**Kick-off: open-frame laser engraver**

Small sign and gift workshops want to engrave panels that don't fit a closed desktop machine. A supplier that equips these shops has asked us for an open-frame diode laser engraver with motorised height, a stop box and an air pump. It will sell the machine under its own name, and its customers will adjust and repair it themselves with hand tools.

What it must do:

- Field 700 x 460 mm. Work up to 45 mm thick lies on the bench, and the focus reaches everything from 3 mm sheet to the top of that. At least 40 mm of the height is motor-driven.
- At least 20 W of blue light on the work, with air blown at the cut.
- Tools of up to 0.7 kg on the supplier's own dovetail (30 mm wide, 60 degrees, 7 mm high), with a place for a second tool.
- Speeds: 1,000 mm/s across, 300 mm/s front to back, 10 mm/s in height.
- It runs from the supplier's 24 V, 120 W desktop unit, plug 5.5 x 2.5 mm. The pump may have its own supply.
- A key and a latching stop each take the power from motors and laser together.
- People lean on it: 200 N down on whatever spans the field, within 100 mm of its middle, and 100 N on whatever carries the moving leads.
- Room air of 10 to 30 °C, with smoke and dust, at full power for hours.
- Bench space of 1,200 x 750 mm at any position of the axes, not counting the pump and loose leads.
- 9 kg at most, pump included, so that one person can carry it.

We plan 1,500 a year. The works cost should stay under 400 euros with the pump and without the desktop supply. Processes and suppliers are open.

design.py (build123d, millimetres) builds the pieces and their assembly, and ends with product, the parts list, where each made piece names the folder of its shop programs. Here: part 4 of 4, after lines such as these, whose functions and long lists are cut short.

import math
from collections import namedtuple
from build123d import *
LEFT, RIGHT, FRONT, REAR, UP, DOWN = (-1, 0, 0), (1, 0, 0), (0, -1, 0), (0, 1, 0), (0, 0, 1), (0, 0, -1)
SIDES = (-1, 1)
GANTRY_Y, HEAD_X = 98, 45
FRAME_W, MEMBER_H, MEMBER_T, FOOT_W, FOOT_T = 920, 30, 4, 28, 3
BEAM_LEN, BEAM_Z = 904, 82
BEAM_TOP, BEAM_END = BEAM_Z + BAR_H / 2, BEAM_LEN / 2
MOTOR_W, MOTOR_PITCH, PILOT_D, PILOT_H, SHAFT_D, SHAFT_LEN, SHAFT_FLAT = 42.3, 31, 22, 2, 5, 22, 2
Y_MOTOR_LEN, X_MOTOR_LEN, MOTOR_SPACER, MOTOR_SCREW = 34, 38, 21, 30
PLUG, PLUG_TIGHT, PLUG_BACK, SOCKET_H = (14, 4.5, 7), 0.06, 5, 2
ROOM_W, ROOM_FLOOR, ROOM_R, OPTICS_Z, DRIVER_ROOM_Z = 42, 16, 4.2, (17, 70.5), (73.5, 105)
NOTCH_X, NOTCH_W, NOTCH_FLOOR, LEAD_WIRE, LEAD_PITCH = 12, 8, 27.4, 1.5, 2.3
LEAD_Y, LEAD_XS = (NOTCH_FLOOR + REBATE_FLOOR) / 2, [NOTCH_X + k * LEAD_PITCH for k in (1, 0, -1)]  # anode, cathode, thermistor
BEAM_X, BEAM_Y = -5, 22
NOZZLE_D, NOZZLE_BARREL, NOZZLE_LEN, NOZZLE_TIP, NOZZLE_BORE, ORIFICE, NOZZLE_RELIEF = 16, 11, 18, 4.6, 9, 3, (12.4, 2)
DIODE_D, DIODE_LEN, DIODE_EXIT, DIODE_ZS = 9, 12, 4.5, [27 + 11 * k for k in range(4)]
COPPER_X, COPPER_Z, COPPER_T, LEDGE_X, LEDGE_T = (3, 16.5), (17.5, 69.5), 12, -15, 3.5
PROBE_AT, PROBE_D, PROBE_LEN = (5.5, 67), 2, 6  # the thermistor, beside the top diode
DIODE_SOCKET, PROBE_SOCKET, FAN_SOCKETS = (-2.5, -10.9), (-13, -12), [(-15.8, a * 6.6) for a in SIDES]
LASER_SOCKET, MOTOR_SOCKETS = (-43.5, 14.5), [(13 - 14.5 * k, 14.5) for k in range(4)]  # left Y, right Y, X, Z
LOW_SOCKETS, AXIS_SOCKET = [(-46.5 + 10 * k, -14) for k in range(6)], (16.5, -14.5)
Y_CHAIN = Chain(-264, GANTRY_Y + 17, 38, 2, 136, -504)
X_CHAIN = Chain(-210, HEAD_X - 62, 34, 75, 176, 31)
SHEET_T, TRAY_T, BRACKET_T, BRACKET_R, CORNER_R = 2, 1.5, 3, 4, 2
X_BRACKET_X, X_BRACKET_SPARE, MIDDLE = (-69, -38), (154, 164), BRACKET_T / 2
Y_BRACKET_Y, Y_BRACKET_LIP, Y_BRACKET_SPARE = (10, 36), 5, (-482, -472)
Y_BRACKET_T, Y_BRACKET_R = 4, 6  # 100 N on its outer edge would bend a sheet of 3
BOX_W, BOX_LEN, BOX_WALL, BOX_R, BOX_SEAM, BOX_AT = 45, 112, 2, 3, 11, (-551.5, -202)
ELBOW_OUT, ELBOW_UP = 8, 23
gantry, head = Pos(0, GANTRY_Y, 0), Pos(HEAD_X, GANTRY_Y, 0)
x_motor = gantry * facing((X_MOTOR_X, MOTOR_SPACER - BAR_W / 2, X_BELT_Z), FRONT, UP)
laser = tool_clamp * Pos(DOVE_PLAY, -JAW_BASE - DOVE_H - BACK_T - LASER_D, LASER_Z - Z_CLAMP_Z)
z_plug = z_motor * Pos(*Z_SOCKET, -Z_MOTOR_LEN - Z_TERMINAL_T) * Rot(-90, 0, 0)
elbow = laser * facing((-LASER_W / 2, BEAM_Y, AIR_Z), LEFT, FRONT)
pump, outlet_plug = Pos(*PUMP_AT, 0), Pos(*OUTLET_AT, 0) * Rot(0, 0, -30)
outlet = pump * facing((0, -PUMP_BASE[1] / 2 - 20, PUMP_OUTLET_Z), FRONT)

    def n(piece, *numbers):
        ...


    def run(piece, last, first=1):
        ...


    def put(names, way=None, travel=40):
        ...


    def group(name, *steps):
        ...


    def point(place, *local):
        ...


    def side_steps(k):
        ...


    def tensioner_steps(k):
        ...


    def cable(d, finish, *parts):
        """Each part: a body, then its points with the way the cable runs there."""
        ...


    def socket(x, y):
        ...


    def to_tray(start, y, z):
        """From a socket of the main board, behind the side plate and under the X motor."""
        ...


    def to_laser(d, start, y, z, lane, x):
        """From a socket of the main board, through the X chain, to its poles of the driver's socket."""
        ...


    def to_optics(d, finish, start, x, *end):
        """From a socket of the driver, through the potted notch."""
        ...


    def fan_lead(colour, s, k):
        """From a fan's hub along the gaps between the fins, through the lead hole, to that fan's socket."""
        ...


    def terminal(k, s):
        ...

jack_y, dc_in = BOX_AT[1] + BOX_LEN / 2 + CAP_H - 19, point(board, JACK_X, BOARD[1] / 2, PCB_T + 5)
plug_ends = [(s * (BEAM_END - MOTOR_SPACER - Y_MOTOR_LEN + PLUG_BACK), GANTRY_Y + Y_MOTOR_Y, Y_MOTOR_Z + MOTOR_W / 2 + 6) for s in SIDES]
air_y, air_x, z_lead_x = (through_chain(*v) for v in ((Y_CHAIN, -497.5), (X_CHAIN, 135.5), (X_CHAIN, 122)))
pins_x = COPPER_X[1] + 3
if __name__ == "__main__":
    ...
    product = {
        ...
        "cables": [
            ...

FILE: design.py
            *[cable(1.2, f"{colour} plastic", ("frame", *start, *[((BOX_AT[0] + 0.6 * s, y, SHEET_T + BOX_W / 2 + 2.2), FRONT) for y in (-254, -289)],
                                               ((BOX_AT[0] + 4 + s, -316, 11), (0.5, -1, -0.7)), (point(outlet_plug, 0, 1.25 * s, 2), (1, -0.6, 0))))
              for colour, s, start in (("red", 1, [(terminal(0, -1), DOWN), ((BOX_AT[0] + 10, -222, 14), FRONT)]),
                                       ("black", -1, [((BOX_AT[0] - 3, jack_y, 25.5), FRONT), *[((BOX_AT[0] - 13, y, 18), FRONT) for y in (-180, -232)]]))],
            cable(6, "#cfe0f0 plastic", ("frame", (point(outlet, 0, 0, 7), FRONT), ((-637, -110, 3.5), FRONT), ((-641, -265, 3.5), FRONT), ((-585, -322, 3.5), RIGHT),
                                         ((-530, -316, 3.5), (1, 0.3, 0)), *air_y[0]),
                  ("gantry", *air_y[1], ((-494, 92, 108), DOWN), ((-489, 113, 88), REAR), ((-464, 146, 88), RIGHT), ((-420, 146, 88), RIGHT), ((-330, 136, 79), RIGHT), *air_x[0]),
                  ("carriage", *air_x[1], ((-46, 112, 166), FRONT)), ("laser", ((-20, 38, 156), (0.6, -0.5, -0.7)), (point(elbow, 0, ELBOW_UP - 10, ELBOW_OUT), DOWN))),
            to_laser(3.5, LASER_SOCKET, 140.5, 91, 130, 2), to_laser(2.2, LOW_SOCKETS[0], 140.5, 86, 126, -3),
            cable(2.5, "#0f7f7a plastic", ("gantry", *to_tray(socket(*MOTOR_SOCKETS[3]), 137, 87), ((-330, 122, 77), RIGHT), *z_lead_x[0]), ("carriage", *z_lead_x[1], ((-31, 106, 165), FRONT)),
                  ("head", ((0, 96, 174), (1, 0, 0.6)), ((28, 93, 197), RIGHT), (point(z_plug, 0, PLUG[2], 0), DOWN))),
            cable(2.5, "black plastic", ("gantry", *to_tray(socket(*MOTOR_SOCKETS[1]), 137, 83), ((-350, 113.3, 76.6), RIGHT), ((392, 113.3, 76.6), RIGHT), ((404, 113.3, 92), UP),
                                         ((404, 113, 120), UP), ((404, 98, 131), FRONT), ((403, 72, 128), (0, -1, -0.3)), (plug_ends[1], DOWN))),
            cable(2.5, "black plastic", ("gantry", (socket(*MOTOR_SOCKETS[0]), LEFT), ((-478, 61, 74), UP), ((-455, 62, 111), RIGHT), ((-412, 60, 120), RIGHT), (plug_ends[0], DOWN))),
            cable(2.5, "black plastic", ("gantry", (socket(*MOTOR_SOCKETS[2]), LEFT), ((-476, 97, 76), UP), ((-470, 132, 102), REAR), ((-466, 142, 112), (0, 0.3, 1)),
                                         (point(x_motor, 0, MOTOR_W / 2 + 6, PLUG_BACK - X_MOTOR_LEN), RIGHT))),
            to_optics(LEAD_WIRE, "red plastic", (DIODE_SOCKET[0] - 2.5, DIODE_SOCKET[1]), LEAD_XS[0], ((pins_x, 26, 65), (0, -1, -1)), ((pins_x, BEAM_Y, DIODE_ZS[3] + 1.3), DOWN)),
            *[cable(0.8, "red plastic", ("laser", (point(laser, pins_x, BEAM_Y, a - 1.3), DOWN), (point(laser, pins_x, BEAM_Y, b + 1.3), DOWN))) for a, b in zip(DIODE_ZS[:0:-1], DIODE_ZS[-2::-1])],

            to_optics(LEAD_WIRE, "black plastic", (DIODE_SOCKET[0] + 2.5, DIODE_SOCKET[1]), LEAD_XS[1], ((pins_x - 1, LEAD_Y, 56), DOWN), ((pins_x, 27, 30), DOWN),
                      ((pins_x, BEAM_Y, DIODE_ZS[0] - 1.3), FRONT)),
            *[to_optics(0.6, "white plastic", (PROBE_SOCKET[0] + s, PROBE_SOCKET[1]), LEAD_XS[2] - 0.35 * s, ((PROBE_AT[0] - 0.4 * s, ROOM_FLOOR + COPPER_T, PROBE_AT[1]), FRONT)) for s in SIDES],
            *[fan_lead(colour, s, k) for s in SIDES for k, colour in zip(SIDES, ("red", "black"))],
        ],
        # Spacers and idlers are strung on their screws, with the plate lying flat, before the motor is offered up and the screws are driven.
        # The optical bench is aligned in a fixture: with its diode lit, each mirror is turned and tilted in its seat until the four beams
        #   run parallel within 0.03 degrees (0.025 at the focus), and held so while UV light cures its glue.
        "order": [
            put(n("Beam")), put(run("Dowel", 2), LEFT), put(n("Dowel", 3, 4), RIGHT), put(run("Slot nut M4", 11), RIGHT, BEAM_LEN), put(n("Guide rail"), UP), put(run("Rail screw", 20), UP),
            put(run("Guide block", 2), LEFT, 520), put(n("Chain tray"), REAR), put(run("Screw M4x6", 7), REAR),
            group("idler", put(n("Idler plate")), put(n("Fork guide"), REAR), put(run("Sunk screw M3x10", 2), FRONT),
                  group("fork", put(n("Idler fork")), put(n("X idler") + n("X idler core"), UP), put(n("Screw M3x20", 5), FRONT)),
                  put(["@fork"], UP), put(n("Short idler spacer", 5), RIGHT), put(n("Tension screw", 3), RIGHT), put(n("Screw M3x10"), FRONT)),
            group("x motor", put(n("X motor") + n("X motor shaft")), put(n("Motor plug", 3), LEFT), put(n("Pulley", 3), FRONT), put(n("Set screw", 5), LEFT), put(n("Set screw", 6), UP)),
            group("x drive", put(n("Motor plate")), put(run("X motor screw", 4), FRONT), put(run("Motor spacer", 8, 5), REAR), put(["@x motor"], REAR)),
            put(["@idler"], UP, 60), put(["@x drive"], UP, 60), put(run("Sunk screw M4x10", 4), FRONT),
            put(n("Carriage"), UP), put(run("Screw M3x6", 8), UP), {"put": n("X belt"), "in_place": "threaded"},
            put(n("Belt clamp", 3, 4), REAR), put(run("Belt clamp screw", 4), UP),
            *side_steps(1), *side_steps(2),
            put(run("Board spacer", 4), LEFT), put(n("Main board"), LEFT), put(run("Board spacer", 8, 5), LEFT),
            group("cover", put(n("Board cover")), put(n("Thermal pad"), RIGHT)), put(["@cover"], LEFT), put(run("Board screw", 4), LEFT),
            group("z block", put(n("Z block")), put(run("Ball bushing", 2) + n("Z nut"), UP), put(n("Dowel", 5, 6), REAR)),
            group("z slide", put(n("Z top plate")), put(run("Z rod", 2), DOWN), put(n("Z motor") + n("Z screw"), UP, 100), put(run("Sunk screw M2.5x8", 4), DOWN),
                  group("knob", put(n("Z knob")), put(run("Knob ring", 2), UP)), put(["@knob"], UP), put(n("Knob screw"), REAR), put(n("Motor plug", 4), UP),
                  put(["@z block"], DOWN, 90), put(n("Tool clamp"), FRONT), put(n("Z plate screw", 3, 4), UP), put(n("Z foot plate"), DOWN), put(n("Z plate screw", 1, 2), DOWN)),
            put(["@z slide"], FRONT, 60), put(run("Screw M3x10", 5, 2), REAR),
            put(n("Spare clamp"), FRONT), put(run("Sunk screw M3x10", 6, 3), FRONT), put(n("Clamp screw", 3, 4), LEFT),
            put(n("X chain bracket"), UP), put(run("Bracket screw", 2), UP),
            put(run("Y rail", 2), FRONT, 450), put(n("Slot nut M4", 12, 13), FRONT, 170),
            put(n("Cross member"), FRONT), put(run("Frame screw", 4), FRONT), put(n("Cross member", 2), REAR), put(run("Frame screw", 8, 5), REAR),
            *tensioner_steps(1), *tensioner_steps(2),
            put(run("Belt anchor", 2), REAR), *[{"put": n("Y belt", k) + n("Y belt loop", k), "in_place": "threaded"} for k in (1, 2)],
            put(run("Belt clamp", 2), REAR), put(run("Anchor screw", 4), REAR),
            group("support", put(n("Box support")), put(run("Stud", 4), DOWN)), put(["@support"], RIGHT, 180), put(n("Screw M4x6", 8, 9), RIGHT),
            put(n("Box base"), UP), put(run("Box nut", 2), UP, 50),
            group("lid", put(n("Box lid")), put(n("Start button") + n("Stop switch") + n("Stop cap") + n("Key switch") + n("Key"), UP), put(run("Switch nut", 3), DOWN)),
            put(["@lid"], UP),
            group("front cap", put(n("Box cap")), put(n("Gland"), FRONT), put(n("Gland nut"), REAR)), put(["@front cap"], FRONT), put(run("Cap screw", 4), FRONT),
            group("rear cap", put(n("Box cap", 2)), put(n("Supply jack"), REAR), put(n("Jack nut"), FRONT)), put(["@rear cap"], REAR), put(run("Cap screw", 8, 5), REAR),
            put(n("Y chain"), UP), put(n("Chain nut", 7, 8), UP), put(n("Y chain bracket"), UP, 70), put(run("Screw M3x8", 2), LEFT), put(n("X chain"), REAR),
            put(n("Screw M3x8", 3, 4), UP), put(n("Chain nut", 1, 2), DOWN), {"put": run("Chain screw", 2), "path": [[0, 0, -30], [-90, 0, 0]]},
            put(n("Chain screw", 3, 4), DOWN), put(run("Chain nut", 6, 3), UP),
            group("aligned bench", put(n("Diode holder")), put(run("Laser diode", 4), RIGHT), put(n("Thermistor"), REAR), put(run("Edge mirror", 4), REAR)),
            group("back", put(n("Laser back")), put(n("Laser pin", 3, 4), REAR)),
            group("laser", put(n("Laser body")), put(run("Laser pin", 2), REAR), put(n("Focusing lens"), DOWN), put(n("Window seal"), DOWN), put(n("Window"), DOWN), put(n("Nozzle"), DOWN),
                  put(n("Air elbow"), LEFT), put(["@aligned bench"], REAR), put(run("Holder screw", 3), FRONT), {"put": n("Lead seal"), "in_place": "poured"}, put(n("Optics cover"), REAR),
                  put(n("Driver pad"), REAR), put(n("Driver board"), REAR), put(run("Driver screw", 2), REAR), put(run("Fan", 2), FRONT), put(run("Screw M3x10", 13, 6), FRONT),
                  put(["@back"], REAR), put(run("Sunk screw M2.5x8", 8, 5), REAR), put(n("Shield"), DOWN), put(run("Shield screw", 2), LEFT)),
            {"put": n("Sample panel"), "path": [[0, 0, MEMBER_H + 2], [0, -460, 0]]},
            put(["@laser"], UP, 130), put(run("Clamp screw", 2), LEFT), put(n("Outlet plug"), UP),
            put(n("Pump body") + n("Pump shell"), UP), put(n("Pump fitting") + n("Fitting collar"), FRONT),
        ],
        "beside": [*n("Pump body"), *n("Sample panel")],
        "show": [
            {"move": {"z": 30}, "seconds": 0.6}, {"move": {"x": -330, "y": -200, "tool height": -25}, "seconds": 1.2}, {"move": {"z": -2}, "seconds": 0.6},
            {"light": True, "seconds": 0.2}, {"move": {"x": 70}, "seconds": 1.2}, {"move": {"y": 40}, "seconds": 0.8}, {"move": {"x": -330}, "seconds": 1.2},
            {"move": {"y": -200}, "seconds": 0.8}, {"move": {"x": 0, "y": 0, "z": 0, "tool height": 0}, "seconds": 1},
        ],
        "spec": {"grams": 7600, "volts": 24, "watts": 120,
                 "loads": [{"on": "Beam-1", "newtons": 200, "way": DOWN, "at": [-100, GANTRY_Y, BEAM_TOP]},
                           {"on": "Y chain bracket-1", "newtons": 100, "way": DOWN, "at": point(gantry, Y_CHAIN.across, sum(Y_BRACKET_Y) / 2, Y_CHAIN.top + Y_BRACKET_T)},
                           {"on": "X chain bracket-1", "newtons": 100, "way": DOWN, "at": point(head, sum(X_BRACKET_X) / 2, X_CHAIN.across, X_CHAIN.top + BRACKET_T)}],
                 "flows": [{"of": "air", "bar": 0.3, "in": point(elbow, 0, ELBOW_UP - 13, ELBOW_OUT), "out": point(laser, BEAM_X, BEAM_Y, 1 - NOZZLE_LEN), "bore": 2}]},
    }
